Hello,

We fit out patrol vehicles for border guards and fire services, and sell the fit-out to the vehicle builders. We want to add a folding reconnaissance quadcopter with a stabilised day and thermal camera. We expect to take 300 a year.

It lives in a tray in the vehicle. Folded, with its propellers on, it must fit 450 × 350 × 220 mm. Ready to fly it may weigh 2.5 kg at most, because one person also carries it on foot. Nobody should need a tool to unfold it, fold it or change its battery, and the battery must not go in the wrong way round. Please leave no wires outside that can snag.

Our vehicle chargers and spare-battery plan assume packs of 21.6 V nominal, a hover draw of 240 W and 0.65 hours of hover per pack, with a fifth of the charge left.

The thermal picture should be 640 × 512. The operator needs to look 120° to either side, and from 40° above level to straight down, and the picture should stay level while the aircraft banks by 35°.

It flies in light rain and dust, in air of up to 45 °C. Crews land it hard, so count on 1 m/s. Our acceptance test pulls upward with 20 N at each rotor in turn. It must hold its position when satellite reception fails, and keep its link where others are jamming.

We are aiming at about €6,500 per aircraft. With volumes like these we can't carry much tooling, and we expect small changes in the first years. How you make it, and with whom, is up to you.

Regards,
Purchasing, vehicle systems

---

**What the mission fixes**

The hover sets the battery: 240 W for 0.65 h is 156 Wh, and a fifth left over makes 195 Wh. I allow 2.0 kg for the aircraft, inside the 2.5 kg limit; the pieces now add up to about 2.3 kg.

There are two structural cases: 20 N upward at any rotor, and a landing at 1 m/s. At 2.3 kg the landing brings 1.15 J. Where the legs spread or sink in, two guards under the fuselage take it: if they and the ground give about 6.4 mm, the peak is near 360 N, or 180 N on each.

**Choices that shape the aircraft**

| Choice | Taken | Alternative | Why it loses |
|---|---|---|---|
| Arms | four folding arms | fixed arms | 805 × 673 mm over the blades, for a 450 × 350 tray |
| Propellers | 305 mm, hinged blades | 230 mm | hover power goes with 1/diameter: 318 W |
| Cells | twelve, 6 in series, 2 in parallel | six | 97 Wh gives about 27 of the 39 min, even if the aircraft then weighs only 1.6 kg |
| | | eighteen | 0.42 kg more, which breaks 2.5 kg on the present tally |
| Body pieces | printed nylon | moulded nylon | 22 shapes would need 22 moulds |

**Arms that pass each other**

Folded, front and rear arms share the same strip beside the fuselage, so they need different heights. The front motors sit 158 mm above the ground and the rear ones 59 mm. The front arms swing 98° rearward, the rear ones 120° forward. The blades turn back on their pivots.

Both arms are hollow, with 1.5 mm walls. In front, 44 mm from the pin, the proof load gives 20 N × 163 mm / 460 mm³ = 7 MPa. The rear arm comes to the same, 30 mm from its pin.

**Two hinges, two locks**

The front knuckle sits in a closed slot in the nose, with 0.7 mm above and below that the bushes' flanges nearly fill, so it can't drop to unlock. A sprung steel pin locks it instead, and a button releases the pin. A rubber buffer, squeezed by 0.35 mm, takes up the play. The proof load puts 20 N × 207 mm / 11.1 mm = 370 N on each bush.

The rear knuckle stands in an open fork, where it can drop. Three dogs on top of it engage the upper lug by 1.8 mm. A spring holds them up with 12 N; lift and the ground push the same way. Pressed down 2.1 mm, the arm swings. The dogs are 120° apart, as is the fold, so one set locks both ends. Their 12° flanks hold themselves while friction exceeds tan 12° = 0.21.

**Lift**

At 2.3 kg each rotor lifts 5.6 N. The ideal power is T^1.5/√(2ρA) = 32 W; at 60 % efficiency that is 53 W, or 0.11 N·m at 4,800 rpm. The motor is rated at 0.14. Full thrust, estimated at 12 N at 7,000 rpm, needs 0.22 N·m against a peak of 0.25. The bought 2807 outrunner drives the hub directly on its own two bearings.

**A steady picture under the nose**

Under the nose the camera sees ahead, sideways and down with little of the aircraft in the way. Three hollow-shaft motors turn it in yaw, roll and pitch, and its leads run through their shafts. The pitch axis passes through the head's centre of mass, so its motor hardly holds weight.

Reaching 150°/s in 0.1 s takes 26 rad/s². Even with all 0.2 kg of moving mass at a radius of 35 mm, yaw needs 0.2 × 0.035² × 26 = 6.4 mN·m, against 10 rated. Four silicone dampers carry the unit, each with a pin through it that catches the camera if the rubber lets go.

**A hard landing**

The guards end 9 mm above the ground, behind the camera. The 180 N acts 19 mm in front of the bulkhead and tries to pull the joint's lower end off. A bolt there, 19.5 mm below the guard's top edge, takes 180 × 18.75 / 19.5 = 173 N into a steel nut. An insert would hold that pull only by its grip in the nylon.

**Power, heat and leads**

The pack slides in from the tail. Two hooked catches hold it, and a key on its cap stops it going in upside down. The two copper bars that carry its current past the cells have 6 mm²: at the drives' limit of 50 A that is 8.3 A/mm².

Computer and radio give off up to 10 W against an aluminium heat sink behind the camera. A 30 mm fan draws air in through water-repellent mesh under the nose, and out at the tail. Computer and radio come coated; the other boards are coated once their leads are soldered on, with sockets, lenses, sensor openings and the faces still to be welded masked.

Each drive board's supply lead starts at a 15 A fuse on the power board. The pack's own fuses let 60 A through, which would heat the lead's 0.8 mm² of copper by about 30 °C a second. At that current the small fuse opens in well under a second, yet it carries the drive's limit of 12 A.

The motor leads run inside the arms and wind round a drum at each hinge, fed by slack in the fuselage. A downward camera supports navigation without satellites, and the radio hops frequency.

**What the main pieces are made of**

| Pieces | Material | Process | What it asks of the shape |
|---|---|---|---|
| Fuselage, lid, covers, arms, legs, feet, forks, guards, braces, battery cap | PA12 | powder printing; hinge bores reamed | openings to clear the powder; no feather edges |
| Blades, two hands | PA6-GF30 | moulding, 1,200 of each a year | edges 0.6 mm thick |
| Battery shells, cell holders | PC V0 | moulding, 600 and 1,200 a year | draft; one shell serves as top and bottom |
| Camera shell and back, yoke, yaw arm, spider, hubs, heat sink | aluminium 6061-T6 | milling | inside corners to suit the cutter |
| Camera carrier, mount plate, hub caps, arm covers | aluminium 6061-T6 | laser cutting | flat |
| Hinge and lock pins | stainless steel 303 | turning | round, with few cross features |
| Battery strips and bars | copper | laser cutting, some bent | flat tabs to weld |

Motors, camera cores, computer, radio, fan, cells, fuses, connectors, bushes and dampers are bought.

**Building and opening it**

Inserts, nuts and grommets go into the fuselage first, then the rear and front arms with their motors. Fan, power board, drive tray and heat sink follow, then guards, belly cover and flight controller. The finished gimbal is plugged in and hung under the nose, and the lid closes on its gasket. The propellers follow, after a test without blades, and the battery slides in last. Lid and belly cover come off with their leads still plugged in, and so does the heat sink once gimbal and braces are out of its way.

**Check against the request**

| Target | Verdict |
|---|---|
| 450 × 350 × 220 mm folded | met: about 380 × 320 × 192 mm, blades on, camera at any angle |
| 2.5 kg | not shown yet: about 2.3 kg on the tally is only 8 % under the limit, so a complete aircraft, with its leads and the parts on its boards, is to be weighed |
| 21.6 V | met: 6 cells in series × 3.6 V |
| 240 W and 0.65 h of hover | missed on that tally: 240 × (2.3/2.0)^1.5 = 296 W, so about 32 min; both hold only at 2.0 kg, so 0.3 kg must come off, from the printed pieces first, and their strength be worked out again; with about 1.3 kg in bought pieces that is 30 % of all the rest, and still to be shown possible |
| No tools; battery only one way round | met: buttons, thumb pieces and catches work by hand; upside down, the key stops the pack 9.5 mm short, and the plug engages only over the last 6 mm |
| No wires outside | met: leads cross narrow gaps at the rear hinges and above the gimbal, and lie in open grooves on its links, but none hangs free |
| 640 × 512 thermal picture | met: the bought core has 640 × 512 |
| View 120° to each side, 40° up to straight down, level at 35° of bank | the travel is enough with the aircraft level: ±135°, 45° up to 135° down, ±45°, all measured from the aircraft; but at 40° up and near 90° to the side a front arm stands in the middle of the picture; in a 35° bank only 10° up is left toward the low side, and sideways the nose, front arms and legs can show in the picture; I must ask the buyer whether this will do, as 40° up in that bank takes 40 + 35 = 75° of travel, and there the camera would look into the nose |
| 20 N at each rotor | to be tested |
| Landing at 1 m/s | to be tested |
| Rain, dust, 45 °C | to be tested; in long full thrust at 45 °C the pack's board could reach an estimated 120 °C, so it has a temperature sensor of its own: the flight controller eases thrust to hold the board at 100 °C, and the pack cuts itself off only at 115 °C; that leaves 35 × √(55/75) = 30 A, and about a tenth less thrust to climb with; a cut-off in the air would drop the aircraft, so whether the pack may make one there must be settled, and the cells' own heat worked out |
| Loss of satellites, jamming | to be tested; in the dark the downward camera needs a lamp of its own, which isn't in the model yet, or help from another sensor |
| €6,500, little tooling | not costed; served by printing 22 shapes, which can change without new tools, only four moulded ones, and bought motors and electronics |

What stays open, and last a risk that I accept:
- The rear fork's lower gusset sees an estimated 22 MPa under the proof load. That is about half the nylon's strength, but slightly above the 21 MPa it can carry for good. The test is short, and full thrust brings only 22 × 12 / 20 = 13 MPa; but nylon weakens with heat, so the gusset must be thickened, or its strength at 45 °C worked out.
- Beside the guard's lower bolt, a landing gives an estimated 25 MPa for a moment. Taken on one guard alone, it could bring 180 × √2 = 255 N and 35 MPa, so the joint must be worked out for repeated landings of that kind, and reinforced if it falls short.
- The gimbal has no transport lock. On the road the head can swing against its stops, so the tray must hold it, which I must ask the buyer, or a lock be added.
- The hubs suit both hands, so the fitter must match the blades to the motor. A mix-up tips the aircraft over at take-off, so blades and arms carry raised dots, one for counterclockwise and two for clockwise, seen from above, and after every fitting all four rotors must blow downward in a slow run, with the aircraft tied down and nobody within reach of the blades.


The model that follows is still 0.3 kg too heavy for the hover asked. I hold back its release for that, for the open points above, and for the buyer's answers on the view and the tray.

design.py (build123d, millimetres) builds the pieces and their assembly, and ends with product, the parts list, where each made piece names the folder of its shop programs. Its other words: bodies: what moves as one, the first standing still; joins: how the copies of a body hold; joints: a tree, each at 0 in the pose drawn; stops: copies that meet at the end of a range; springs: their two ends; cables: drawn only; order: each copy with the way it comes from, and how far; show: about six seconds of the product at work; limbs: a latch, tab or flap that bends as part of its piece; yearly: how many are made in a year; spec: the ratings, loads, sizes and flows of such a product; drives: what moves each axis; tools: tool points with their payload; balances: it walks, flies, swims or balances. Part 1 of 4:

FILE: design.py
"""Ghost Dragon ISR: a folding reconnaissance quadcopter with a three-axis day and thermal camera.

The nose points to -y, so the aircraft's left is +x. Handed pieces are drawn for the left and mirrored.
"""

import functools
import math

from build123d import *


# ---------------------------------------------------------------- fuselage
WALL = 1.6
SEAM = 0.3
HULL = [  # y, half width at flank, shoulder and deck, z of belly, shoulder, deck edge and crown, shoulder hollow, corner below and above
    (-154, 8, 8, 3, 163, 168, 168.8, 169, 0, 2, 2),
    (-153, 20, 20, 9, 159.5, 171, 173.5, 174, 0, 4, 4),
    (-150, 37, 37, 17, 155.5, 173, 179, 180, 0.3, 5.5, 5.5),
    (-145, 54, 54, 24, 152, 173.5, 184.3, 185.6, 0.8, 6, 6.5),
    (-138, 69, 69, 28, 149.5, 173.5, 188.2, 189.8, 1.4, 6, 7),
    (-129, 74, 73, 29, 147, 173, 189, 190.7, 1.8, 6, 7),
    (-121, 68, 65, 27, 145, 172, 189, 190.7, 1.8, 6, 7),
    (-114, 50, 44, 23, 135, 177, 189, 190.5, 0, 7, 7),
    (-105, 40.5, 35, 18, 105, 184, 189, 190.3, 0, 9, 6),
    (-90, 38.5, 32, 16, 62, 185.3, 188.8, 189.8, 0, 12, 5),
    (-70, 38.5, 32, 16, 50.5, 184.5, 188, 189, 0, 12, 5),
    (-40, 38.5, 32, 16, 45, 181.5, 185, 186, 0, 12, 5),
    (0, 38.5, 32.5, 16, 41, 173.5, 177, 178, 0, 12, 5),
    (45, 37.5, 33.5, 15, 41, 164.5, 168.5, 169.5, 0, 12, 6),
    (85, 37, 34.5, 14, 43, 156.5, 161, 162, 0, 12, 8),
    (101, 36.5, 35, 13, 45, 152, 157, 158, 0, 12, 10),
    (108, 34.5, 33, 12, 48, 148, 152.5, 153.5, 0, 12, 10),
    (111, 28, 27, 9, 55, 143, 146, 146.5, 0, 10, 9)]
NOSE_Y, TAIL_Y = HULL[0][0], HULL[-1][0]
CHIN_Y, CHIN_Z, CHIN_FLAT, CHIN_R = -80, 151, 31, 8.5  # the bay under the nose in which the camera turns
CHIN_SEAM, LID_NICK = (95, 0.6, 0.4), (25.3, -107, 186.2)  # a groove round the bay's corners: z, width, depth; and a nick in the lid's edges
NOSE_ROOM, NECK_Y = 34.5, -100
LID_HALF, LID_Y, LID_R = 28, (-137, 92), 3
SEAT_R, SEAT_Y, SEAT_Z, LEDGE = 830, -140, 184, 3  # the lid's seat is an arc along the back
GASKET, GASKET_GAP = 2, 1.3  # foam, free and squeezed
LID_RIBS = [(13.3, (-52, 86), 6), (22.5, (-128, -51), 4)]  # x, from and to, depth below the seat
LID_SCREWS = [(x, y) for y in (-45, 25) for x in (18, -18)]
LID_GRIP = 2.6  # from the seat up to the sealing washers
BELLY_HALF, BELLY_Y, BELLY_Z, BELLY_DRAINS = 28, (-58, 90), 51, (5, 40)
BELLY_SCREWS = [(x, y, BELLY_Z) for y in (BELLY_Y[0] + 5, BELLY_Y[1] - 5) for x in (23, -23)]
TAB_Y, TAB_Z, TAB = -60, 78, [(37.5, -5, 5, -2.9, 2.9, 1.2), (54, -3, 3, -1.6, 1.6, 1.2)]  # x, y, y, z, z, corner
LAMP_X, LAMP_Y, LAMP = 47.5, -142.5, (12, 5, 1.2)
SINK_HALF, SINK_Z, SINK_T, RIB_H, RIB_T = 27, (58, 148), 2, 4, 2.4
SINK_RIBS = [(64, 24), (72, 24), (97, 13.5), (106, 11.5), (115, 9.5), (124, 8.5), (133, 8.5), (142, 8.5)]  # height, half length
STEP_RIB = [(-24, 79), (-13, 79), (-9, 85), (9, 85), (13, 79), (24, 79)]
INLETS, INLET, FILTER = [(x, -89.5) for x in (-26, 0, 26)], 11, (15, 0.3)  # air comes in from below, under the nose, through water-repellent mesh
SWAY_R, SWAY_Z = 57, (40, 52, 120)  # ribs and guards keep this far from the gimbal's yaw axis, so that it can sway on its dampers
FAN, FAN_T, FAN_Y, FAN_Z = 30, 10, 104, 64.5  # it draws air down past the modules, over the drives and out at the tail
FAN_SCREWS = [(s * 12, FAN_Z + s * 12) for s in (1, -1)]  # 30 mm fan pattern
VENTS, VENT_W = [(-9.6, 9), (-4.8, 12.5), (0, 13.5), (4.8, 12.5), (9.6, 9)], 3.4  # height above the fan's axis, and half length
WINDOW_HALF, WINDOW_Z = 21, (63, 143)
SINK_SCREW_X, SINK_BOSS = 23.8, 3.5
SINK_SCREWS = [(s * SINK_SCREW_X, z) for z in (68, 143) for s in (1, -1)]
EYE_Z, EYE_D, BRACE_T, BRACE_TOP = 89.5, 13, 4, (13.5, -89)
BRACE_RIM, BRACE_RECESS, BRACE_PANEL, BRACE_DIMPLE = 1.3, 0.8, (94, 124), (17.5, 99, 1.4)  # the sunk panel in its front, from and to; a dimple in that: x, z, diameter
GUARD_X, GUARD_Z, GUARD_PEG_Z, GUARD_PEG_D, GUARD_BORE = 31.5, 76, 69.7, 5, 5.3
GUARD_BOLT_Z, GUARD_SEAT, GUARD_BACK, NUT = 63.5, 6.5, 8.5, (5, 2)  # a landing pulls at the lower end of the guard's joint, so a bolt goes through there into a nut
GUARD = [(9, 28.3, 34, -102.5, -95, 1.4), (45, 28.3, 35.8, -96.5, -83.5, 1.6), (60, 28, 36.3, -92, -80, 1.8), (66, 28, 37, -91, -79, 2), (80, 28, 37, -90, -79, 2), (83, 29.5, 36, -88.5, -79, 2)]  # z, x, x, y, y, corner
GUARD_NICKS, GUARD_NICK, GUARD_LINE = [(36, -93.8, 54), (35, -99.4, 27)], (2.6, 4), [(37.3, -86, 76), (34.9, -97, 24)]  # hollows in its front edge, their width and length, and a line down its flank

# ---------------------------------------------------------------- battery and electronics
CELL_D, CELL_L, CELL_PITCH, STRIP_T, CELL_PAD_T, CELL_PAD_GAP = 21.2, 70, 21.7, 0.3, 1.5, 1
BUTTON_D, INSULATOR_T, PROBE = 9, 0.3, (2, 6)  # a cell's plus button, the ring round it, and a thermistor's bead
PACK_Z, PACK_W, PACK_H, PACK_R, PACK_FRONT, CAP_Y, PACK_PLAY = 111, 67.8, 47, 9, -50, 100, 0.3
PACK_WALL, PACK_RIB, PACK_DRAFT = 1.2, 1.5, 0.6
SHUT_OFF, SHELL_Y = 3.5, CAP_Y + 1.5  # the shell's open end and the plug's notch lean so far, where the mould's halves shut on each other; the end of its floor
RIM_Y = SHELL_Y - PACK_H / 2 * math.tan(math.radians(SHUT_OFF))
WELL_HALF, WELL_DEEP, PLUG_GLUE = 14, 2.4, 0.15  # the front wall steps back for the socket, and closes on the plug with a line of sealant
STRIP_W, STRIP_BEND, TAB_L = 8, 0.5, 6.3
BAR_W, BAR_T, BAR_X, BAR_SLEEVE, LINK_L = 7.5, 0.8, 31.1, 0.25, 14  # copper bars of 6 mm2, which lie between the outer cells and the case
PLUS_Z, TERMINAL_H, FOOT_L = 15, 3.5, 5  # the plus strip's tab passes the board so far below its middle, and is welded to a terminal on it
BMS, BMS_Y = (62, 39), -43
HOLDER, HOLDER_T, HOLDER_PEG, LANE_Z = (64.6, 43.2), 1.4, 3, 20.4  # small leads run in the gaps between the cells, at this height
HOLDER_GATE_X = 0.6 - HOLDER[0] / 2  # one edge is set back, so that the gate's vestige clears the case
CELL_Y = [BMS_Y + PACK_RIB + HOLDER_T + k * (CELL_L + 2 * HOLDER_T) for k in (0, 1)]  # two bricks of 3S2P
PACK_END = CELL_Y[1] + CELL_L + HOLDER_T
PROBE_Z = -CELL_PITCH / 2 - math.sqrt(((CELL_D + PROBE[0]) / 2 + 0.03) ** 2 - (CELL_PITCH / 2) ** 2)  # it lies against two cells
CELL_SPOTS = [(i * CELL_PITCH, PACK_Z + k * CELL_PITCH / 2) for i in (-1, 0, 1) for k in (-1, 1)]
FLOOR_Z, ROOF_Z = PACK_Z - PACK_H / 2 - PACK_PLAY, PACK_Z + PACK_H / 2 + PACK_PLAY
BAY_PAD, BAY_PAD_X, BAY_PAD_GAP = (8, 26, 3), 24, 2  # foam, which presses the pack back against its catch and leaves it 1 of over-travel
BAY_END = PACK_FRONT - BAY_PAD_GAP
BAY_Y, FLOOR_WINDOWS, ROOF_WINDOWS = BAY_END - WALL, [(-44, -14), (2, 48)], [(14, 48), (54, 90)]
# Two catches, each enough by itself. Barb and cap hook into each other, so that the pack's push draws the tongues shut; two fingers press them down, with about 6 N each.
LATCH_X, LATCH_W, LATCH_T, LATCH_Y, LATCH_SWING, BARB_Y, BARB, BARB_HOOK = 10, 14, 3, 62, 4, 106.5, 2.4, 12
KEY_X, KEY_Y, KEY_H = (14, 22), CAP_Y + 7, 2.5  # keeps the pack from going in upside down
KEYPAD, KEYPAD_Z = (30, 7, 0.8), PACK_Z + 17.5
PLUG, PLUG_PLAY, PLUG_BITE, SOCKET_L = (22, 8), 0.5, 6, 8  # the sprung contacts float by more than the pack's play
PCB = 1.6
POWER, POWER_Y, POWER_Z = (40, 66), BAY_Y - 3.5, 104
POWER_HOLES = [(x, y) for x in (-16.5, 16.5) for y in (-12.5, 26)]
ESC, ESC_HOLES, ESC_Z = (24, 53), [(-8.8, -23.3), (8.8, -0.5)], 75
ESC_SPOTS = [(12.5, -0.5, 180), (-12.5, -0.5, 180), (12.5, 54.5, 0), (-12.5, 54.5, 0)]  # x, y, turn
ESC_CAN = (-0.5, -16.1)  # each drive's bulk capacitor stands on its back, in a window of the tray
TRAY, TRAY_Y, TRAY_Z = (49, 100), 27, 79.5
TRAY_SCREWS = [(x, y, TRAY_Z) for x in (-12.5, 12.5) for y in (-6, 58)]
FC, FC_Y, FC_Z, FC_PITCH = 40, -10, ROOF_Z + WALL + 7, 30.5  # 30.5 mm stack pattern
FC_POST, FC_GRIP = FC_Z - 1.7, 5  # shoulder screws squeeze the grommets to this height
FC_SCREWS = [(i * FC_PITCH / 2, FC_Y + k * FC_PITCH / 2) for i in (-1, 1) for k in (-1, 1)]
GNSS, GNSS_Y, GNSS_Z = 36, -78, 179
GNSS_SCREWS = [(i * 15, GNSS_Y + k * 15, GNSS_Z) for i in (-1, 1) for k in (-1, 1)]
COMPUTER, COMPUTER_Z, RADIO, RADIO_Z, MODULE_T = (40, 40), 121.5, (40, 34), 81, 1.2
MODULE_Y = CHIN_Y + SINK_T + SINK_BOSS
MODULE_SCREWS = [(i * (w / 2 - 3), z + k * (h / 2 - 3)) for (w, h), z in ((COMPUTER, COMPUTER_Z), (RADIO, RADIO_Z)) for i in (-1, 1) for k in (-1, 1)]
CHIP, CHIP_H, PAD_T, PAD_GAP = 16, 1.5, 1, 0.8
# sockets and wire pads, from each board's middle
BLADES = [(-9, "2", 2.2), (-5.4, "2", 2.2), (-2.2, "3", 1), (0, "4", 1), (2.2, "5", 1), (5.4, "1", 2.2), (9, "1", 2.2)]  # x, pin and hole; 1 is plus, 2 minus, 3 and 4 the pack's data, 5 tells it that it is seated
WIRE_HOLE, OUTLET_PITCH, PHASE_PITCH, PHASE_PLUG_H = 1.75, 4.4, 3.5, 15  # an MR30 socket, and its plug's height
BMS_PORTS = {"plus": (CELL_PITCH, -12), "minus": (27.5, 0), "taps": (-19.5, 13.5), "keypad": (23, 13.5), "probes": (-21, -13.5)}
POWER_PORTS = {"controller": (0, 29), "gimbal": (-8, 21.5), "lamps": (8, 21.5), "computer": (16, 17), "radio": (16, -4), "fan": (16, -19.5)}
POWER_OUTLETS = [(x, -27) for x in (-14.5, -5, 5, 14.5)]
FUSE, FUSES = (2.7, 6.1, 2.7), [(x, -20.5) for x in (-9, -3, 3, 9)]  # one for each outlet
BOARD_SENSOR, SENSOR_SPOT = (1.6, 0.8, 0.8), (17, 3)  # by the battery board's switches
ESC_PORTS = {"supply": (4.5, -22.3), "signal": (-8.3, -15), "motor": (0, 13.5)}
FC_PORTS = {"supply": (-5.3, -16.3), "satellite": (5.3, -16.3), "computer": (16.3, -5.5), "radio": (16.3, 5.5), "gimbal": (-16.3, -5.5), "drives": (0, 16.3)}
GIMBAL_PORTS = {"supply": (0, 20), "gyro": (0, 5.5), "pitch": (0, 9.6), "yaw": (-4.5, 13.7), "roll": (4.5, 13.7)}
DOWN_Y, DOWN_Z, DOWN_PITCH, DOWN_GLASS_Z = -38, 62, 18, 47.5

# ---------------------------------------------------------------- arms
FRONT_HINGE, FRONT_MOTOR, FRONT_SEAT, FRONT_FOLD = (50, -126), (250, -178), 158, 98
REAR_HINGE, REAR_MOTOR, REAR_SEAT, REAR_FOLD = (52, 86), (206, 190), 59, 120
FRONT_L, REAR_L = math.dist(FRONT_HINGE, FRONT_MOTOR), math.dist(REAR_HINGE, REAR_MOTOR)
FRONT_SWEEP, REAR_SWEEP = (math.degrees(math.atan2(m[1] - h[1], m[0] - h[0])) for h, m in ((FRONT_HINGE, FRONT_MOTOR), (REAR_HINGE, REAR_MOTOR)))
FRONT_ARM = [(5, -13.4, 8.5, 150.4, 176.6, 4.5), (15, -12.4, 8.5, 151, 175.3, 4.5), (19, -11.3, 8.4, 151.1, 174.3, 4.4), (29, -9.2, 8.2, 151.4, 172.3, 4.2), (44, -8.1, 8, 151.2, 171.2, 4), (70, -8, 8, 150, 171, 4),
             (120, -8.5, 8.5, 147.5, 171.5, 4), (FRONT_L - 10, -9, 9, 143.5, 172, 4)]  # x, y, y, z, z, corner
REAR_ARM = [(5, -9, 9, 52, 75, 4), (16, -9, 9, 52, 74.5, 4), (30, -7.5, 7.5, 52.5, 73, 4), (90, -8, 8, 49, 72, 4), (REAR_L - 8, -8.5, 8.5, 44, 71, 4)]
ARM_WALL = 1.5
PIN_D, BUSH_D, BUSH_L, FLANGE_D, FLANGE_T = 5, 6, 3.5, 10, 0.5  # flanged bush 5 x 6 x 4
FORK_Z, KNUCKLE_R, SLOT_Z, STOP_X = (155, 171), 11.5, (160.4, 166.2), 15
KNUCKLE_Z = (FORK_Z[0] + FLANGE_T + 0.2, FORK_Z[1] - FLANGE_T - 0.2)
BUFFER, BUFFER_Y, BUFFER_SQUEEZE = (3, 9, 3), -8.6, 0.35  # rubber in the arm's stop face, which holds the arm against its lock
LOCK_R, LOCK_ANGLE, LOCK_D, LOCK_STEM, LOCK_BITE, LOCK_TRAVEL = 13.5, -117, 9, 3, 3.1, 3.8
LOCK_Z, SPRING_Z, SPRING_CUP = SLOT_Z[0] - LOCK_BITE, 152, 2.3
LOCK_BORE, LOCK_WALL = LOCK_D + 0.3, 0.9  # a tube of the fuselage walls the lock off from the leads
SPRING_D, SPRING_WIRE, SPRING_COILS, SPRING_FREE = 6.8, 0.6, 3, 11.2  # 5.6 N on the shut lock, 11.5 N on the pressed one
BUTTON, BUTTON_Z, BUTTON_SKIRT, BUTTON_PROUD = (8.8, 11.4), 179, 1.5, 1.8
OVAL, OVAL_Z, OVAL_IN = (19, 10), 175, 1.5
REAR_Z, REAR_KNUCKLE, REAR_R, REAR_SLOT = 63, 18, 13, (60.5, 66.5)
REAR_EARS = (REAR_Z - REAR_KNUCKLE / 2, REAR_Z + REAR_KNUCKLE / 2)
# A spring under the thumb piece holds the rear knuckle's dogs up in the fork, and so do lift and the ground. Pressed down, the arm swings; it snaps in open and folded.
DROP, JOURNAL_R = 2.1, 4.98
TEETH, TOOTH_R, TOOTH_TOP, TOOTH_H, TOOTH_FLANK, TOOTH_GAP = 3, (6, 10.5), 4, 2.4, 12, 0.6  # the flanks lock themselves, and the gap lets them wedge home
LUG_GAP = (REAR_EARS[0] - DROP, REAR_EARS[1] + TOOTH_GAP)
LUG_Z = (LUG_GAP[0] - 3.7, LUG_GAP[1] + 5)
PAD_X, PAD_T_FORK, PAD_Y, PAD_Z, FORK_COVE = 37.5, 2.2, (49, 100), (51, 91), 2
FORK_SCREWS = [(68.5, 56.5), (95, 56.5), (64, 82), (94, 83)]  # y, z
CHEEK = [(4, -12.3), (19, -9.3)]  # the knuckle's cheek, which ends in a step on the arm
# The leads pass each hinge on the outside of its fold, and wind onto a drum round the pin; a slack loop in the fuselage feeds them.
LEAD_D, COAX_D, DRUM_R = 1.8, 1.2, 4.5
FRONT_CHANNEL = [(-20, -20), (STOP_X, -20), (STOP_X, -5), (20, -5), (20, 5.5), (6, 5.5), (6, 20), (-20, 20)]
REAR_CHANNEL = [(-20, -20), (0, -20), (0, 0), (20, -3), (20, 3.5), (8, 6), (0, 10.5), (0, 20), (-20, 20)]
SLEEVE, SLEEVE_L, SLEEVE_WALL = (13, 8), 4, 1  # the ways into the fuselage, which pass an MR30 plug
FRONT_WAY, REAR_WAY = (-KNUCKLE_R - 0.6, -3, sum(SLOT_Z) / 2), (REAR_HINGE[1] + 3, REAR_Z)
GRUB_ANGLE, GRUB_Z, DIMPLE_R = -133, REAR_Z - 5.8, 1.7
THUMB_R, THUMB_H, THUMB_ANGLE, THUMB_Z, THUMB_SOCKET = 6.8, 5.5, 62, LUG_Z[1] + DROP + SEAM, 2
BUSH_Z = LUG_GAP[1] + BUSH_L  # the upper bush is sunk in its lug, and the spring stands on its flange
HINGE_SPRING_D, HINGE_SPRING_WIRE, HINGE_SPRING_COILS, HINGE_SPRING_L, HINGE_SPRING_FREE = 9.6, 0.9, 2.5, 7.4, 10.8  # 12 N on the locked arm, 19 N on the pressed one
THUMB = [(0, -5.8, 5.8, 0.5, 4.9, 1.2), (4, -5.2, 5.2, 0.6, 5.8, 1.4), (8, -4.3, 4.3, 2.2, 8.8, 1.6), (11.3, -3.4, 3.4, 5.5, 10.5, 1.6)]  # x, y, y, z, z, corner
POD_R, POD_H, POD_TOP, POD_BACK, POD_BLEND, LEG_PLATE = 19, 21, 4, 5, 6, 2.2
LEG_TAB = [(8, 0), (13, 16)]  # the leg's tab in the pod: out from the motor axis, up from the pod's rim
LEG = [(0, 29.3, 40.5, -4.1, 4.1, 2.8), (2.5, 28.2, 41.2, -5, 5, 3.5), (60, 19, 33, -5.8, 5.8, 4.5), (102, 11.5, 26.8, -6.5, 6.5, 4.8), (116, 7.5, 24.9, -7.2, 7.2, 5.5), (125, 2, 23.7, -8.4, 8.4, 7),
       (131, -6, 22.9, -10, 10, 8.8), (135.5, -17, 22.3, -11.5, 11.5, 10.4), (141, -17, 21.9, -12.2, 12.2, 11.2), (155, -17, 21, -12.5, 12.5, 11.5)]  # z, x, x, y, y, corner
LEG_HOLLOW = [(116, 13.5, 20, -2.9, 2.9, 2), (125, 5.5, 19.5, -5.8, 5.8, 4.5), (131, -1.5, 18.5, -7.4, 7.4, 6.5), (138, -11, 12, -8.5, 8.5, 7.5)]
LEG_SCREW, DRAIN_D = 14.5, 3.5
ANTENNA, ANTENNA_TOP, ANTENNA_LEAN, ANTENNA_PROUD, FEED = (8, 107, 0.8), (14.6, 0, 135), 8.5, 11, 4  # its end with the socket stands out of the leg, in the pod
FOOT_Z, FOOT_R, PEG_R, REAR_POD_R = 35, 15, 5.7, 18.3
BLEND_END = 17  # above the motor's seat, the rear arm's blends end in a land so far from its axis

# ---------------------------------------------------------------- motors and propellers
BELL_D, BELL_H, BOSS_D, BOSS_H, SHAFT_D, BASE_H = 35, 18, 17, 19.5, 4, 4
STATOR_D, STATOR_Z, TUBE_D, SLOTS, POLES, BEARING_Z = 28, (6.8, 13.8), 11, 12, 14, (1, 10.5)
MOTOR_HOLES = [(r * math.cos(math.radians(a)), r * math.sin(math.radians(a))) for r, a in ((9.5, 45), (8, 135), (9.5, 225), (8, 315))]  # 16 x 19 motor pattern
PROP_D, PIVOT, PIVOT_D, HUB_R, HUB_T, HUB_PITCH, POST_D, CAP_T, EYE_R, EYE_H = 305, 14, 5, 6, 3.5, 12, 5.8, 2, 6, 5.8
HUB_GAP, SHIM_T, DISH_D, DISH_T, DISH_FREE = 7, 0.5, 11, 0.2, 1  # a shim under each blade, and a slotted disc spring that presses on it with 10 N
BLADE_SWING = (-113, 129.2)  # back and ahead of straight out, until it meets the hub
TIP = PROP_D / 2 - PIVOT
BLADE = [  # from the pivot: leading and trailing edge across, their heights, thickness
    (3, 4.8, -4.8, 0, 0, 5.2), (7.5, 5.8, -5.4, 0.1, -0.3, 4.8), (13, 11, -8, 1, -2.3, 3.8), (20, 15.5, -15.5, 2.6, -6.1, 2.9), (28, 17, -15.5, 3.4, -6, 2.5),
    (48, 17.5, -12.5, 3.7, -4.8, 2.2), (88, 15.5, -8, 3.3, -2.3, 1.6), (124, 11, -4.5, 2, -1.1, 1.2), (TIP - 2, 9, -3.5, 1.4, -0.9, 1.1), (TIP, 7, -2, 1.1, -0.6, 1)]
BLADE_EDGE = 0.6
PIP, PIP_PITCH, BLADE_PIP = (1.2, 1, 1.5), 5, (28, 4, 0.7)  # dots that show the hand of blades and arms: radius at foot and top, and height; their place on a blade
ROTORS = {  # side, hand seen from above, hub angle and how far each blade is swung, as it stands
    "front left": (1, -1, 75, (3, -6)), "front right": (-1, 1, -70, (1, -7)), "rear left": (1, 1, -52, (-1, -1)), "rear right": (-1, -1, 50, (-4, 9))}

# ---------------------------------------------------------------- gimbal
GIMBAL_Y, HEAD_Z = -138, 71.5
# The gimbal is balanced by where its axes lie; what scatter leaves is trimmed with self-adhesive weights in the camera's back.
AXIS_Y, AXIS_Z = -4.5, 1.9  # the pitch axis in the head, through its centre of mass
HEAD_X, PITCH_Y = 4.5, -7  # the head stands beside the roll axis against yoke and motor, and the pitch axis ahead of the yaw axis against the links
YAW, ROLL, PITCH = -35, 9, 38
MOUNT_T, SPIDER_Z, SPIDER_T, MOUNT_R, HOUSING_D, HOUSING_Z = 2.5, 138, 3, 14, 24, 129
HOUSING_BORE, HOUSING_FLOOR, LINER_D, YAW_FOOT = 20, 2, 7, HOUSING_Z + 2.5
DAMPERS = [(x, y) for y in (-3, 36) for x in (19, -19)]  # from the yaw axis
DAMPER_NECK, DAMPER_BORE, DAMPER_LIP, EAR_R, SPOKE_W = 5.5, 3.5, (8.4, 1.5), 6, 8
DROP_PIN_D, DROP_CAP, DROP_PLAY = 2, (7, 1), 1.5  # a pin through each damper catches the gimbal if the rubber lets go
DROP_PIN_L = CHIN_Z - SPIDER_Z + 2 * DAMPER_LIP[1] + DROP_PLAY + DROP_CAP[1]
MOUNT_SCREWS = [(x, y) for y in (7, 29) for x in (11, -11)]
HARNESS_HOLE = (0, 18)
GIMBAL_BOARD, GIMBAL_BOARD_Z, GIMBAL_BOARD_HOLES = (28, 44, 1), SPIDER_Z + SPIDER_T + 1.5, [(-10.5, 7), (10.5, 7)]
GM_D, GM_H, GM_END, GM_PCD, GM_BORE = 21, 12, 2.6, 15, 4  # gimbal motors: a stator of 16.8 x 5.8 gives 10 mN m at 4 kPa in the gap
GM_BEARING, GM_BEARING_Z = (5, 9, 2.5), (0.3, GM_H - 3.5)
YAW_RANGE, ROLL_RANGE, PITCH_RANGE = (-135, 135), (-45, 45), (-135, 45)
STOP_R, STOP_T, STOP_HALF = 11.25, 1, 8  # the end stops' tabs: radius, thickness and half their arc
YAW_STOP, ROLL_STOP, PITCH_STOP = (90, 11, 2), (0, STOP_R, 3), (315, 11, 2)  # where the tab stands round its motor, and its slot's radius and width
COLLAR_D, COLLAR_Z, LINK_W, LINK_T, DISC_D, DISC_FLOOR, COVER_T = 26, (117, 126), 12, 4.5, 24, 2.5, 0.5
GROOVE_W, GROOVE_DEEP, GROOVE_UNDER, GROOVE_BEND = 6, 1.7, 1.6, 4
HEAD_W, HEAD_H, HEAD_R, FACE_Y, SPLIT_Y, BACK_Y, HEAD_WALL = 46, 68, 6, -21, 11.5, 17, 1.5
HEAD_GASKET, HEAD_GASKET_FREE, LAND_D, BACK_WALL = 0.6, 0.8, 3.6, 1.2
HEAD_FACE = [(-20, -24), (20, -24), (20, 26), (-11, 26), (-20, 14)]
HEAD_STEP, HEAD_STEP_DEEP, BACK_CHAMFER = (-12, -16), 2.5, 4
LENS_X, THERMAL_Z, DAY_Z, HOOD_D, RETAINER_D, DAY_RING_D, DAY_BORE, DAY_SEAT = 3, -5, 23.5, 26, 22, 19, 15, 6.5
CARRIER_Y, CARRIER_T, PITCH_WALL, PITCH_SEAT = -8, 1.5, -15.5, -17.5
HEAD_TIER, HEAD_BOSS = -11, 5  # the room's floor, and the bosses on it that bear the carrier
HEAD_POCKETS = [((PITCH_WALL, 21.5, -25, 11), (HEAD_TIER, -15.5)), ((-9.5, 19, -22, 11), (-15.5, FACE_Y + HEAD_WALL)), ((PITCH_WALL, 0, -13, 11), (-15.5, FACE_Y + HEAD_WALL))]  # x, x, z, z; top and floor
CARRIER_SCREWS = [(3, -28), (-8.5, 15), (17, 15)]
SHELL_SCREWS = [(x, z) for x in (-19, 19) for z in (-30, 30)]
CAMERA_SCREWS = [(LENS_X - 8.3, THERMAL_Z - 8.3), (LENS_X + 8.3, THERMAL_Z + 8.3), (LENS_X - 6.2, DAY_Z - 6.2), (LENS_X + 6.2, DAY_Z - 6.2)]
DIMPLES = [(-9, -26.5), (16, -26.5)]
YOKE_X, YOKE_T, YOKE_CUP, YOKE_Y, YOKE_BEND = HEAD_X + PITCH_SEAT - GM_H - DISC_FLOOR, 5.5, 7, 41.5, (5.5, 8)
ROLL_FOOT = YOKE_Y + DISC_FLOOR + GM_H  # the roll motor's foot, from the pitch axis
ROLL_Y = ROLL_FOOT + PITCH_Y  # and from the yaw axis
LINK_Y, LINK_BEND = ROLL_Y + DISC_FLOOR, (10, 6)

# ---------------------------------------------------------------- turned pieces: radius and height
PIN_R, LOCK_TOP = PIN_D / 2 - 0.01, BUTTON_Z + 2.6 - LOCK_Z
FRONT_GRIP, REAR_GRIP, JOURNAL_L = OVAL_Z - CHIN_Z, THUMB_Z + THUMB_SOCKET - REAR_EARS[0], REAR_EARS[0] - LUG_Z[0]
LOCK_WAIST, LOCK_CROWN = (LOCK_BITE, LOCK_BITE + LOCK_TRAVEL + 0.5), SLOT_Z[1] + LOCK_BITE - LOCK_Z  # a collar for each ear of the knuckle
LOCK_PIN = [(0, SPRING_CUP), (SPRING_D / 2 + 0.2, SPRING_CUP), (SPRING_D / 2 + 0.2, 0), (LOCK_D / 2, 0), (LOCK_D / 2, LOCK_WAIST[0]), (LOCK_STEM / 2, LOCK_WAIST[0]), (LOCK_STEM / 2, LOCK_WAIST[1]), (LOCK_D / 2, LOCK_WAIST[1]), (LOCK_D / 2, LOCK_CROWN - 0.3),
            (LOCK_D / 2 - 0.3, LOCK_CROWN), (LOCK_STEM / 2, LOCK_CROWN), (LOCK_STEM / 2, LOCK_TOP - 0.3), (LOCK_STEM / 2 - 0.3, LOCK_TOP), (0, LOCK_TOP)]
FRONT_PIN = [(0, -1.2), (4.1, -1.2), (4.5, -0.8), (4.5, 0), (PIN_R, 0), (PIN_R, FRONT_GRIP - 0.3), (PIN_R - 0.3, FRONT_GRIP), (0, FRONT_GRIP)]
PIN_THREAD, PIN_DRILL = 6, 7.5
REAR_PIN = [(0, -JOURNAL_L), (JOURNAL_R - 0.3, -JOURNAL_L), (JOURNAL_R, 0.3 - JOURNAL_L), (JOURNAL_R, 0), (PIN_R, 0), (PIN_R, REAR_GRIP - 0.3), (PIN_R - 0.3, REAR_GRIP), (0, REAR_GRIP)]
HOOD_R, DAY_RING_OUT, HOOD_HOLE_D, HOOD_HOLE_Z = RETAINER_D / 2 + 0.025, 16.5, 1.2, 0.7
THERMAL_HOOD = [(HOOD_R, 0), (HOOD_D / 2, 0), (HOOD_D / 2, 1.7), (HOOD_D / 2 - 0.5, 2.2), (HOOD_R, 2.2)]
DAY_HOOD = [(6, -DAY_SEAT - 3), (DAY_BORE / 2 - 0.3, -DAY_SEAT - 3), (DAY_BORE / 2, -DAY_SEAT - 2.7), (DAY_BORE / 2, -DAY_SEAT), (DAY_RING_D / 2, -DAY_SEAT), (DAY_RING_D / 2, 1.7), (DAY_RING_D / 2 - 0.3, 2),
            (DAY_RING_OUT / 2 + 0.025, 2), (DAY_RING_OUT / 2 + 0.025, -1.2), (6, -1.2)]
THERMAL_RING, DAY_RING = ([(glass / 2 + 0.05, back), (d / 2 - 0.3, back), (d / 2, back + 0.3), (d / 2, front), (d / 2 - 1, front), (clear / 2, back + 1.8), (clear / 2, back + 1.2), (glass / 2 + 0.05, back + 1.2)]
                          for d, clear, glass, back, front in ((RETAINER_D, 14, 17, -HEAD_WALL, 1.6), (DAY_RING_OUT, 11.5, 13, -1.2, 1.8)))

X, Y, Z = Vector(1, 0, 0), Vector(0, 1, 0), Vector(0, 0, 1)
FOOT = (Align.CENTER, Align.CENTER, Align.MIN)
ADD, CUT, KEEP = Mode.ADD, Mode.SUBTRACT, Mode.INTERSECT
SIDES = (1, -1)


# ---------------------------------------------------------------- features
def at(point, way=Z):
    """A place at that point whose z axis points that way."""
    return Plane(point, z_dir=way).location


def polar(r, angle):
    return r * math.cos(math.radians(angle)), r * math.sin(math.radians(angle))


def rods(spots, way, d, length, mode=ADD):
    with Locations(*[at(p, way) for p in spots]):
        Cylinder(d / 2, length, align=FOOT, mode=mode)


def bores(spots, way, d, depth):
    rods(spots, way, d, depth, CUT)


def countersinks(spots, way, d=4.6):
    with Locations(*[at(p, way) for p in spots]):
        Cone(d / 2, 0, d / 2, align=FOOT, mode=CUT)


def pips(hand, x, y, z):
    """Raised dots that show the hand: one for counterclockwise, two for clockwise."""
    with Locations(*[(x + k * PIP_PITCH, y, z) for k in range(1 if hand > 0 else 2)]):
        Cone(*PIP, align=FOOT)


def block(x, y, z, mode=ADD):
    with Locations((min(x), min(y), min(z))):
        Box(abs(x[1] - x[0]), abs(y[1] - y[0]), abs(z[1] - z[0]), align=Align.MIN, mode=mode)


def prism(sketch, axis, span, mode=ADD):
    """The sketch drawn out along x (it lies in y, z), y (in x, z) or z (in x, y)."""
    plane = {"x": Plane.YZ.offset(span[0]), "y": Plane.XZ.offset(-span[0]), "z": Plane.XY.offset(span[0])}[axis]
    extrude(plane * sketch, span[1] - span[0], dir={"x": X, "y": Y, "z": Z}[axis], mode=mode)


def panel(u, v, r):
    """A rectangle between those limits, with round corners."""
    with BuildSketch(mode=Mode.PRIVATE) as s:
        with Locations((sum(u) / 2, sum(v) / 2)):
            RectangleRounded(abs(u[1] - u[0]), abs(v[1] - v[0]), r)
    return s.sketch


def square(side, r):
    return panel((-side / 2, side / 2), (-side / 2, side / 2), r)


def hexagon(flats):
    with BuildSketch(mode=Mode.PRIVATE) as s:
        RegularPolygon(flats / 2, 6, major_radius=False, rotation=30)
    return s.sketch


def oval(u, v):
    with BuildSketch(mode=Mode.PRIVATE) as s:
        SlotOverall(max(u, v), min(u, v), rotation=90 * (v > u))
    return s.sketch


def outline(points, r=0):
    with BuildSketch(mode=Mode.PRIVATE) as s:
        turn = sum(a[0] * b[1] - a[1] * b[0] for a, b in zip(points, [*points[1:], points[0]]))
        Polygon(*(points if turn > 0 else points[::-1]), align=None)
        if r:
            fillet(s.vertices(), r)
    return s.sketch


def turned(profile, mode=ADD):
    """Radii and heights, revolved about z."""
    revolve(Plane.XZ * outline(profile), Axis.Z, mode=mode)


def turning(profile):
    with BuildPart() as p:
        turned(profile)
    return p.part


def even(rows, count):
    """Rows at even steps, on curves that pass through the given ones and never overshoot them."""
    steps = [math.hypot(b[0] - a[0], max(abs(v - u) for u, v in zip(a[1:], b[1:]))) ** 0.5 for a, b in zip(rows, rows[1:])]
    rates = [[(v - u) / h for u, v in zip(a, b)] for a, b, h in zip(rows, rows[1:], steps)]
    slopes = [rates[0], *([2 * p * q / (p + q) if p * q > 0 else 0 for p, q in zip(a, b)] for a, b in zip(rates, rates[1:])), rates[-1]]
    out = []
    for i in range(count):
        s, k = i * sum(steps) / (count - 1), 0
        while k < len(steps) - 1 and s > steps[k]:
            s, k = s - steps[k], k + 1
        t, h = s / steps[k], steps[k]
        out.append([(1 + 2 * t) * (1 - t) ** 2 * a + t * (1 - t) ** 2 * h * p + t * t * (3 - 2 * t) * b + t * t * (t - 1) * h * q for a, b, p, q in zip(rows[k], rows[k + 1], slopes[k], slopes[k + 1])])
    return out


def faired(rows):
    """The rows with their ripples taken out."""
    return [rows[0], *([(a + 2 * b + c) / 4 for a, b, c in zip(*three)] for three in zip(rows, rows[1:], rows[2:])), rows[-1]]


def limb(rows, plane, wall=0, count=14):
    """A smooth bar through rounded rectangles stacked on that plane; with a wall, the room inside it."""
    return Solid.make_loft([(plane.offset(h) * panel((u0 + wall, u1 - wall), (v0 + wall, v1 - wall), r - wall)).wire() for h, u0, u1, v0, v1, r in even(rows, count)])


def mirrored(piece, plane):
    with BuildPart() as p:
        add(piece)
        mirror(about=plane, mode=Mode.REPLACE)
    return p.part


# ---------------------------------------------------------------- fuselage
def hull_section(y, flank, half, deck, belly, shoulder, edge, crown, hollow, low, high):
    slope = lambda x: edge + (shoulder - edge) * (x - deck) / (half - deck)
    waist = (deck + half - high) / 2
    side = [((flank - low) / 2, belly), (flank - low, belly), (flank, belly), (flank, belly + low), (flank, (belly + low + shoulder - high) / 2), (half + (flank - half) / 5, shoulder - high),
            (half, shoulder), (half - high, slope(half - high) + 0.4 - hollow / 2), (waist, slope(waist) + 0.4 - hollow), (deck, edge), (deck / 2, (3 * crown + edge) / 4)]
    net = [Vector(x, y, z) for x, z in [(0, belly), *side, (0, crown), *((-x, z) for x, z in side[::-1])]]
    knots = [(net[k - 1] + net[k] * 4 + net[(k + 1) % len(net)]) / 6 for k in range(len(net))]
    return Wire([Edge.make_spline(knots, periodic=True, parameters=list(range(len(net) + 1)))])


@functools.cache
def skin():
    return Solid.make_loft([hull_section(*row) for row in faired(even(HULL, 48))])


@functools.cache
def room():
    """The inside of the skin."""
    rows = [(min(max(y + 2 * (y < -135), NOSE_Y), TAIL_Y - 2), a - WALL, b - WALL, deck - 1, belly + WALL, *(z - WALL for z in tops), hollow, low - 1, high - 1) for y, a, b, deck, belly, *tops, hollow, low, high in HULL[1:]]
    rows[-2] = (rows[-2][0] - 1.5, *rows[-2][1:])
    return Solid.make_loft([hull_section(*row) for row in faired(even(rows, 40))])


def seat_z(y):
    return SEAT_Z - SEAT_R + math.sqrt(SEAT_R ** 2 - (y - SEAT_Y) ** 2)


def over_seat(rise, plan):
    """All that lies within the plan and above the lid's seat, raised by so much."""
    with BuildPart(mode=Mode.PRIVATE) as p:
        prism(plan, "z", (ROOF_Z, 200))
        rods([(-50, SEAT_Y, SEAT_Z - SEAT_R)], X, 2 * (SEAT_R + rise), 100, CUT)
    return p.part


def lid_plan(grow):
    return panel((-LID_HALF - grow, LID_HALF + grow), (LID_Y[0] - grow, LID_Y[1] + grow), max(LID_R + grow, 1))


def belly_plan(grow):
    return panel((-BELLY_HALF - grow, BELLY_HALF + grow), (BELLY_Y[0] - grow, BELLY_Y[1] + grow), 5 + grow)


def pack_section(grow):
    return panel((-PACK_W / 2 - grow, PACK_W / 2 + grow), (PACK_Z - PACK_H / 2 - grow, PACK_Z + PACK_H / 2 + grow), PACK_R + grow)


def chin_plan(grow):
    r, y = CHIN_R - grow, CHIN_Y + CHIN_R
    with BuildSketch(mode=Mode.PRIVATE) as s:
        add(outline([(-90, y), (-90, -170), (90, -170), (90, y)]))
        add(panel((-CHIN_FLAT - r, CHIN_FLAT + r), (y - r, 0), r), mode=CUT)
    return s.sketch


def arm_place(hinge, sweep, side):
    return Pos(side * hinge[0], hinge[1]) * Rot(0, 0, sweep if side > 0 else 180 - sweep)


def nose_end_plan(gap):
    """Seen from above, about the front hinge: where the nose gives way to the arm as it swings."""
    half = FRONT_ARM[0][2] + 0.05
    folded = [(Rot(0, 0, FRONT_FOLD) * Pos(x, half)).position for x in (45, 0)]
    with BuildSketch(mode=Mode.PRIVATE) as s:
        add(outline([(0, 0), (KNUCKLE_R - 1, -1.5 + gap), (STOP_X + gap, -5 + gap), (STOP_X + gap, -30), (45, -30), (45, 45), *((p.X, p.Y) for p in folded)]))
        Circle(KNUCKLE_R + SEAM + gap, mode=CUT)
    return s.sketch


def front_fork():
    """What is taken out of the nose's left end for the arm, its pin, its lock and its leads."""
    lock = polar(LOCK_R, LOCK_ANGLE)
    with BuildPart(mode=Mode.PRIVATE) as p:
        prism(nose_end_plan(0), "z", (CHIN_Z - 10, 195))
        rods([(0, 0, FORK_Z[0])], Z, 2 * (KNUCKLE_R + SEAM) + 0.2, FORK_Z[1] - FORK_Z[0])
        block((0, STOP_X), (-FRONT_ARM[0][2] + 1.7, KNUCKLE_R), FORK_Z)
        rods([(0, 0, CHIN_Z - 5)], Z, PIN_D, 40)
        with BuildSketch(Plane.XY.offset(OVAL_Z)):
            with Locations((-OVAL_IN, 0)):
                Ellipse(OVAL[0] / 2 + 0.2, OVAL[1] / 2 + 0.2)
        extrude(amount=20)
        prism(Pos(*FRONT_WAY[1:]) * oval(*SLEEVE[::-1]), "x", (-24, -8))
        bores([(*lock, SLOT_Z[0] + SEAM)], Z, LOCK_BORE + 2 * LOCK_WALL, SLOT_Z[1] - SLOT_Z[0] - 2 * SEAM)
        rods([(*lock, LOCK_Z - LOCK_TRAVEL)], Z, LOCK_BORE, 40)
        rods([(*lock, SPRING_Z)], Z, SPRING_D + 0.5, 20)
        prism(Pos(*lock) * Rot(0, 0, -FRONT_SWEEP) * panel((-BUTTON[0] / 2 - SEAM, BUTTON[0] / 2 + SEAM), (-BUTTON[1] / 2 - SEAM, BUTTON[1] / 2 + SEAM), 2), "z", (BUTTON_Z - BUTTON_SKIRT - LOCK_TRAVEL - 0.5, 195))
    return arm_place(FRONT_HINGE, FRONT_SWEEP, 1) * p.part


def pad_plan(grow=0):
    with BuildSketch(mode=Mode.PRIVATE) as s:
        add(outline([(PAD_Y[0] - grow, PAD_Z[0] - grow), (PAD_Y[1] + grow, PAD_Z[0] - grow), (PAD_Y[1] + grow, PAD_Z[1] + grow), (PAD_Y[0] - grow, PAD_Z[1] + grow)]))
        corners = s.vertices().sort_by(Axis.Y)
        fillet(corners[2:].sort_by(Axis.X)[0], 24 + grow)
        fillet([v for v in s.vertices() if v.Y < PAD_Z[0] + 1 or v.X > PAD_Y[1] - 1], 5 + grow)
    return s.sketch

def frame_inside():
    """Decks, ledges and bosses inside the fuselage."""
    wide = (-45, 45)
    with BuildPart(mode=Mode.PRIVATE) as p:
        # bulkhead, the nose's floor and the solid ends of the nose
        prism(chin_plan(WALL), "z", (30, CHIN_Z + WALL))
        prism(panel((-SINK_HALF - 1.5, SINK_HALF + 1.5), (SINK_Z[0] - 1.5, SINK_Z[1] + 1.5), 4), "y", (CHIN_Y, CHIN_Y + SINK_T + WALL))
        for s in SIDES:
            block((s * NOSE_ROOM, s * 90), (-170, NECK_Y), (CHIN_Z, 200))
        rods([(x, CHIN_Y, z) for x, z in [*SINK_SCREWS, *((s * SINK_SCREW_X, EYE_Z) for s in SIDES)]], Y, 7, 9)
        for s in SIDES:  # these lead the guards' loads into flank and belly
            prism(panel((s * (GUARD_X - 4), s * 45), (45, GUARD_Z + 5), 3), "y", (CHIN_Y, CHIN_Y + GUARD_BACK))
        # battery bay, with the posts of the power board, the tray and the flight controller
        block(wide, (BAY_Y, 120), (FLOOR_Z - WALL, FLOOR_Z))
        block(wide, (LATCH_Y - 6, LATCH_Y), (FLOOR_Z - LATCH_T, FLOOR_Z))  # the catches' root
        block(wide, (BAY_Y, 120), (ROOF_Z, ROOF_Z + WALL))
        block(wide, (BAY_Y, BAY_END), (FLOOR_Z, ROOF_Z))
        for s in SIDES:  # ramps that centre the pack's nose before its plug meets the socket
            prism(outline([(s * PACK_W / 2, BAY_Y), (s * 45, BAY_Y), (s * 45, -24), (s * (PACK_W / 2 + 3), -24), (s * PACK_W / 2, -40)]), "z", (PACK_Z - 4, PACK_Z + 4))
        block(wide, (CAP_Y - 4, 120), (FLOOR_Z, ROOF_Z))
        block((KEY_X[0] - 2, KEY_X[1] + 2), (CAP_Y - 2, 120), (ROOF_Z, ROOF_Z + KEY_H + 2))
        rods([(x, BAY_Y, POWER_Z + z) for x, z in POWER_HOLES], -Y, 5.5, BAY_Y - POWER_Y)
        rods([(x, y, FLOOR_Z - WALL) for x, y, z in TRAY_SCREWS], -Z, 6, FLOOR_Z - WALL - TRAY_Z - WALL)
        rods([(x, y, ROOF_Z + WALL) for x, y in FC_SCREWS], Z, 7.5, FC_POST - ROOF_Z - WALL)
        # backing of the tabs and of the rear forks
        for s in SIDES:
            prism(panel((TAB_Y - 8, TAB_Y + 7), (TAB_Z - 9, TAB_Z + 9), 3), "x", (s * 34.8, s * 45))
            prism(panel((PAD_Y[0] + 3, PAD_Y[1]), (PAD_Z[0], FLOOR_Z - 0.5), 3), "x", (s * 33.8, s * 45))
            rods([(s * 31, y, z) for y, z in FORK_SCREWS], X * s, 8, 14)
        prism(panel((-FAN / 2 - 1, FAN / 2 + 1), (FAN_Z - FAN / 2 - 1, FAN_Z + FAN / 2 + 0.5), 3), "y", (FAN_Y, 120))  # the fan's duct
        # frames of the belly cover and of the lid
        prism(belly_plan(WALL + SEAM), "z", (30, BELLY_Z + WALL))
        prism(belly_plan(-2), "z", (30, BELLY_Z + WALL), CUT)
        for x, y, z in BELLY_SCREWS:
            prism(panel((x - 3.5 * math.copysign(1, x), math.copysign(BELLY_HALF + 1.5, x)), (y - 5.5, y + 5.5), 3), "z", (z, z + 6.5))
        add(over_seat(-WALL - 0.4, panel(wide, (LID_Y[0] - 2, LID_Y[1] + 2), 1) & (lid_plan(2) + panel((-34, 34), (NECK_Y, LID_Y[1]), 1)) - lid_plan(-LEDGE)))
        for x, y in LID_SCREWS:
            prism(panel((x - 3.5 * math.copysign(1, x), math.copysign(45, x)), (y - 3.5, y + 3.5), 3.4), "z", (seat_z(y) - 8.5, seat_z(y) - 1.5))
    return p.part


@functools.cache
def make_fuselage():
    hollow, fork, tab = room() - frame_inside(), front_fork(), Pos(0, TAB_Y, TAB_Z) * limb(TAB, Plane.YZ, count=2)
    with BuildPart() as p:
        add(skin())
        prism(chin_plan(0), "z", (30, CHIN_Z), CUT)
        z, wide, deep = CHIN_SEAM
        for s in SIDES:
            prism(chin_plan(deep) & panel((s * (SINK_HALF + 2), s * 45), (CHIN_Y - 2, CHIN_Y + CHIN_R - 1), 0.5), "z", (z - wide / 2, z + wide / 2), CUT)
            prism(pad_plan(0.3), "x", (s * 35.2, s * PAD_X))
            prism(pad_plan(0.3), "x", (s * PAD_X, s * 45), CUT)
        add([tab, tab.mirror(Plane.YZ)])
        add(hollow, mode=CUT)
        add([fork, fork.mirror(Plane.YZ)], mode=CUT)
        add(over_seat(0, lid_plan(SEAM)), mode=CUT)
        prism(belly_plan(SEAM), "z", (30, BELLY_Z), CUT)
        add(fuselage_openings(), mode=CUT)
        # battery catches: tongues in the bay's floor, each with a hooked barb that is also its finger pad
        (_, foot), (_, crest) = hook = barb_face()
        for x in (LATCH_X, -LATCH_X):
            prism(panel((x - LATCH_W / 2, x + LATCH_W / 2), (LATCH_Y - 2, TAIL_Y), 1), "z", (FLOOR_Z - LATCH_T, FLOOR_Z))
            prism(outline([*hook, (BARB_Y + 0.7, crest), (TAIL_Y - 0.2, FLOOR_Z - 0.1), (TAIL_Y - 0.2, foot)]), "x", (x + 1 - LATCH_W / 2, x + LATCH_W / 2 - 1))
    return p.part


def barb_face():
    """Foot and crest of the slope on which a barb and the battery's cap hook into each other."""
    foot, crest = FLOOR_Z - 1, FLOOR_Z + PACK_PLAY + BARB
    return [(BARB_Y + (crest - foot) * math.tan(math.radians(BARB_HOOK)), foot), (BARB_Y, crest)]


def fuselage_openings():
    """Windows, cable ways and screw holes of the fuselage."""
    with BuildPart(mode=Mode.PRIVATE) as p:
        prism(pack_section(PACK_PLAY), "y", (BAY_END, 120))
        block((-45, 45), (CAP_Y - 0.1, 120), (FLOOR_Z, ROOF_Z))
        for x in (LATCH_X, -LATCH_X):
            block((x - LATCH_W / 2 - 1, x + LATCH_W / 2 + 1), (LATCH_Y, 120), (FLOOR_Z - 7, FLOOR_Z))
        block((KEY_X[0] - 0.5, KEY_X[1] + 0.5), (CAP_Y - 0.1, 120), (ROOF_Z - 1, ROOF_Z + KEY_H + 0.3))
        prism(panel((-PLUG[0] / 2 - 2.5, PLUG[0] / 2 + 2.5), (PACK_Z - PLUG[1] / 2 - 2.5, PACK_Z + PLUG[1] / 2 + 2.5), 1), "y", (BAY_Y - 1, BAY_END + 1))
        prism(panel((-SINK_HALF - 0.2, SINK_HALF + 0.2), (SINK_Z[0] - 0.2, SINK_Z[1] + 0.2), 3.2), "y", (CHIN_Y - 1, CHIN_Y + SINK_T))
        prism(panel((-WINDOW_HALF, WINDOW_HALF), WINDOW_Z, 1), "y", (CHIN_Y, CHIN_Y + 10))
        rods([(x, CHIN_Y + SINK_T, z) for x, z in [*SINK_SCREWS, *((s * SINK_SCREW_X, EYE_Z) for s in SIDES)]], Y, 3, 5.5)
        rods([(s * GUARD_X, CHIN_Y - 1, GUARD_Z) for s in SIDES], Y, 3.5, 7.5)
        rods([(s * GUARD_X, CHIN_Y - 1, GUARD_PEG_Z) for s in SIDES], Y, GUARD_PEG_D + 0.2, 4.5)
        rods([(s * GUARD_X, CHIN_Y - 1, GUARD_BOLT_Z) for s in SIDES], Y, 2.9, GUARD_BACK + 1)
        for s in SIDES:
            prism(Pos(s * GUARD_X, GUARD_BOLT_Z) * hexagon(NUT[0] + 0.2), "y", (CHIN_Y + GUARD_BACK - NUT[1], CHIN_Y + GUARD_BACK + 1))
        rods([(x, POWER_Y, POWER_Z + z) for x, z in POWER_HOLES], Y, 1.75, 7)
        rods(TRAY_SCREWS, Z, 1.75, 7.2)
        rods([(x, y, FC_POST) for x, y in FC_SCREWS], -Z, 3.5, 5.5)
        rods(BELLY_SCREWS, Z, 3, 5.5)
        rods([(x, y, seat_z(y)) for x, y in LID_SCREWS], -Z, 3, 7)
        for s in SIDES:
            rods([(s * (PAD_X + 1), y, z) for y, z in FORK_SCREWS], -X * s, 4, 8)
            prism(Pos(*REAR_WAY) * oval(*SLEEVE), "x", sorted((s * 30, s * 45)))
            prism(panel((s * LAMP_X - LAMP[0] / 2 - 0.1, s * LAMP_X + LAMP[0] / 2 + 0.1), (LAMP_Y - LAMP[1] / 2 - 0.1, LAMP_Y + LAMP[1] / 2 + 0.1), 2), "z", (CHIN_Z - 2, CHIN_Z + 1.5))
            rods([(s * (LAMP_X - 3), LAMP_Y - 0.7, CHIN_Z + 1)], Vector(-s * 12, 0, 4), 2.5, 16)
        rods([(x, GIMBAL_Y + y, CHIN_Z - 1) for x, y in DAMPERS], Z, DAMPER_LIP[0] + 0.8, 3.6)
        rods([(x, GIMBAL_Y + y, CHIN_Z - 1) for x, y in MOUNT_SCREWS], Z, 2.4, 4)
        rods([(HARNESS_HOLE[0], GIMBAL_Y + HARNESS_HOLE[1], CHIN_Z - 1)], Z, 10, 4)
        rods([(s * BRACE_TOP[0], BRACE_TOP[1], CHIN_Z - 1) for s in SIDES], Z, 2.6, 4)
        for x, y in INLETS:
            prism(Pos(x, y) * square(INLET, 1.5), "z", (CHIN_Z, CHIN_Z + WALL + 1))
            prism(Pos(x, y) * square(FILTER[0] + 0.4, 3.2), "z", (CHIN_Z - 1, CHIN_Z + FILTER[1]))
        rods([(0, FAN_Y, FAN_Z)], Y, FAN - 2, 3.5)
        for z, half in VENTS:
            prism(Pos(0, FAN_Z + z) * oval(2 * half, VENT_W), "y", (FAN_Y, 120))
        rods([(x, FAN_Y, z) for x, z in FAN_SCREWS], Y, 2.8, 2)
        rods([(x, FAN_Y + 2, z) for x, z in FAN_SCREWS], Y, 5, 10)
        for span in FLOOR_WINDOWS:
            prism(panel((-26, 26), span, 8), "z", (FLOOR_Z - WALL, FLOOR_Z))
        for span in ROOF_WINDOWS:
            prism(panel((-24, 24), span, 8), "z", (ROOF_Z, ROOF_Z + WALL))
    return p.part


def make_lid():
    with BuildPart() as hollow:
        prism(lid_plan(-LEDGE + 0.5), "z", (ROOF_Z, 200))
        add(room(), mode=KEEP)
    with BuildPart() as posts:
        for x, y in LID_SCREWS:
            rods([(x, y, seat_z(y) - 1.5)], Z, 7.6, 13)
        rods(GNSS_SCREWS, Z, 5.5, 13)
        for x, span, deep in LID_RIBS:  # they keep the gasket squeezed far from the screws
            add([over_seat(-deep, panel((s * x - WALL / 2, s * x + WALL / 2), span, 0.5)) for s in SIDES])
        # tongue that hooks under the front ledge
        y, z = LID_Y[0] + LEDGE + 0.8, SEAT_Z - WALL - 0.6
        prism(outline([(y, z + 10), (y, z), (y - 2.4, z), (y - 2.4, z - 0.8), (y - 1.4, z - 1.6), (y + 2, z - 1.6), (y + 2, z + 10)]), "x", (-10, 10))
    with BuildPart() as p:
        add(over_seat(GASKET_GAP, lid_plan(0)))
        add(hollow.part, mode=CUT)
        add(posts.part)
        add(skin(), mode=KEEP)
        end, foot = LID_Y[1], seat_z(LID_Y[1])
        prism(outline([(end - 1.5, foot - 1), (end + 1, foot - 1), (end + 1, foot + 17)]), "x", (-30, 30), CUT)  # lets it swing up
        x, y, z = LID_NICK
        for s in SIDES:
            block((s * x, s * (LID_HALF + 1)), (y - SEAM, y + SEAM), (z, z + 5), CUT)
        for x, y in LID_SCREWS:
            bores([(x, y, seat_z(y) + LID_GRIP)], Z, 5.2, 10)
            bores([(x, y, seat_z(y) - 2)], Z, 2.4, 10)
        bores(GNSS_SCREWS, Z, 1.75, 6)
    return p.part


def make_lid_gasket():
    ring = lid_plan(-0.2) - lid_plan(-LEDGE + 0.2)
    with BuildPart() as p:
        add(over_seat(0, ring))
        add(over_seat(GASKET, lid_plan(1)), mode=CUT)
    return p.part


def make_belly_cover():
    with BuildPart() as rim:
        prism(belly_plan(1) - belly_plan(-WALL), "z", (30, BELLY_Z + 1))
        rods(BELLY_SCREWS, -Z, 8, 20)
        rods([(0, DOWN_Y, BELLY_Z + 1)], -Z, 20, 20)
        rods([(s * DOWN_PITCH / 2, DOWN_Y + s * DOWN_PITCH / 2, BELLY_Z + 1) for s in SIDES], -Z, 5.5, 20)
    hollow = room() - rim.part
    with BuildPart() as p:
        prism(belly_plan(0), "z", (30, BELLY_Z))
        add(skin(), mode=KEEP)
        add(hollow, mode=CUT)
        posts = [(s * DOWN_PITCH / 2, DOWN_Y + s * DOWN_PITCH / 2, DOWN_Z) for s in SIDES]
        rods(posts, -Z, 5.5, DOWN_Z - BELLY_Z)
        bores(posts, -Z, 1.75, 7)
        bores([(0, DOWN_Y, 30)], Z, 13, 30)
        bores([(0, DOWN_Y, DOWN_GLASS_Z + 1)], -Z, 16.2, 10)
        bores(BELLY_SCREWS, -Z, 2.4, 20)
        bores([(x, y, z - 2) for x, y, z in BELLY_SCREWS], -Z, 4.4, 20)
        bores([(0, y, 30) for y in BELLY_DRAINS], Z, 3, 20)
    return p.part


def make_tray():
    posts = [(place * Pos(x, y)).position for place in ESC_PLACES for x, y in ESC_HOLES]
    rests = [(place * Pos(-9, ESC_PORTS["motor"][1])).position for place in ESC_PLACES]
    with BuildPart() as p:
        prism(panel((-TRAY[0] / 2, TRAY[0] / 2), (TRAY_Y - TRAY[1] / 2, TRAY_Y + TRAY[1] / 2), 3), "z", (TRAY_Z, TRAY_Z + WALL))
        for x, y, turn in ESC_SPOTS:
            middle = y + (14.5 if turn else -14.5)
            prism(panel((x - 5, x + 5), (middle - 11, middle + 7), 3), "z", (TRAY_Z, TRAY_Z + WALL), CUT)
        for x, y, turn in ESC_SPOTS[:2]:
            prism(panel((x - 5.5, x + 5.5), (y - ESC_CAN[1] - 8, 2 * TRAY_Y - y + ESC_CAN[1] + 8), 2), "z", (TRAY_Z, TRAY_Z + WALL), CUT)
        rods(posts, Z, 5.2, TRAY_Z - ESC_Z)
        rods(rests, Z, 3, TRAY_Z - ESC_Z)
        bores(posts, Z, 1.75, 7)
        bores(TRAY_SCREWS, Z, 2.6, WALL)
    return p.part


def sink_ribs():
    with BuildSketch(mode=Mode.PRIVATE) as s:
        for z, half in SINK_RIBS:
            with Locations((0, z)):
                SlotOverall(2 * half - (8 if z < EYE_Z else 0), RIB_T)
        with BuildLine() as line:
            FilletPolyline(*[(x * 20 / 24, z) for x, z in STEP_RIB], radius=3.5)
        SlotArc(line.wire(), RIB_T)
    return s.sketch


def sway_room():
    low, knee, top = SWAY_Z
    return Pos(0, GIMBAL_Y) * turning([(0, low), (SWAY_R - 7, low), (SWAY_R, knee), (SWAY_R, top), (0, top)])


def make_heat_sink():
    back, sway = CHIN_Y + SINK_T, sway_room()
    with BuildPart() as p:
        prism(panel((-SINK_HALF, SINK_HALF), SINK_Z, 3), "y", (CHIN_Y, back))
        prism(sink_ribs(), "y", (CHIN_Y - RIB_H, CHIN_Y))
        add(sway, mode=CUT)
        rods([(x, back, z) for x, z in MODULE_SCREWS], Y, 5, SINK_BOSS)
        for z in (COMPUTER_Z, RADIO_Z):
            prism(panel((-CHIP / 2, CHIP / 2), (z - CHIP / 2, z + CHIP / 2), 1), "y", (back, MODULE_Y - CHIP_H - PAD_GAP))
        bores([(x, MODULE_Y, z) for x, z in MODULE_SCREWS], -Y, 2, 12)
        bores([(x, back, z) for x, z in [*SINK_SCREWS, *((s * SINK_SCREW_X, EYE_Z) for s in SIDES)]], -Y, 2.4, SINK_T)
    return p.part
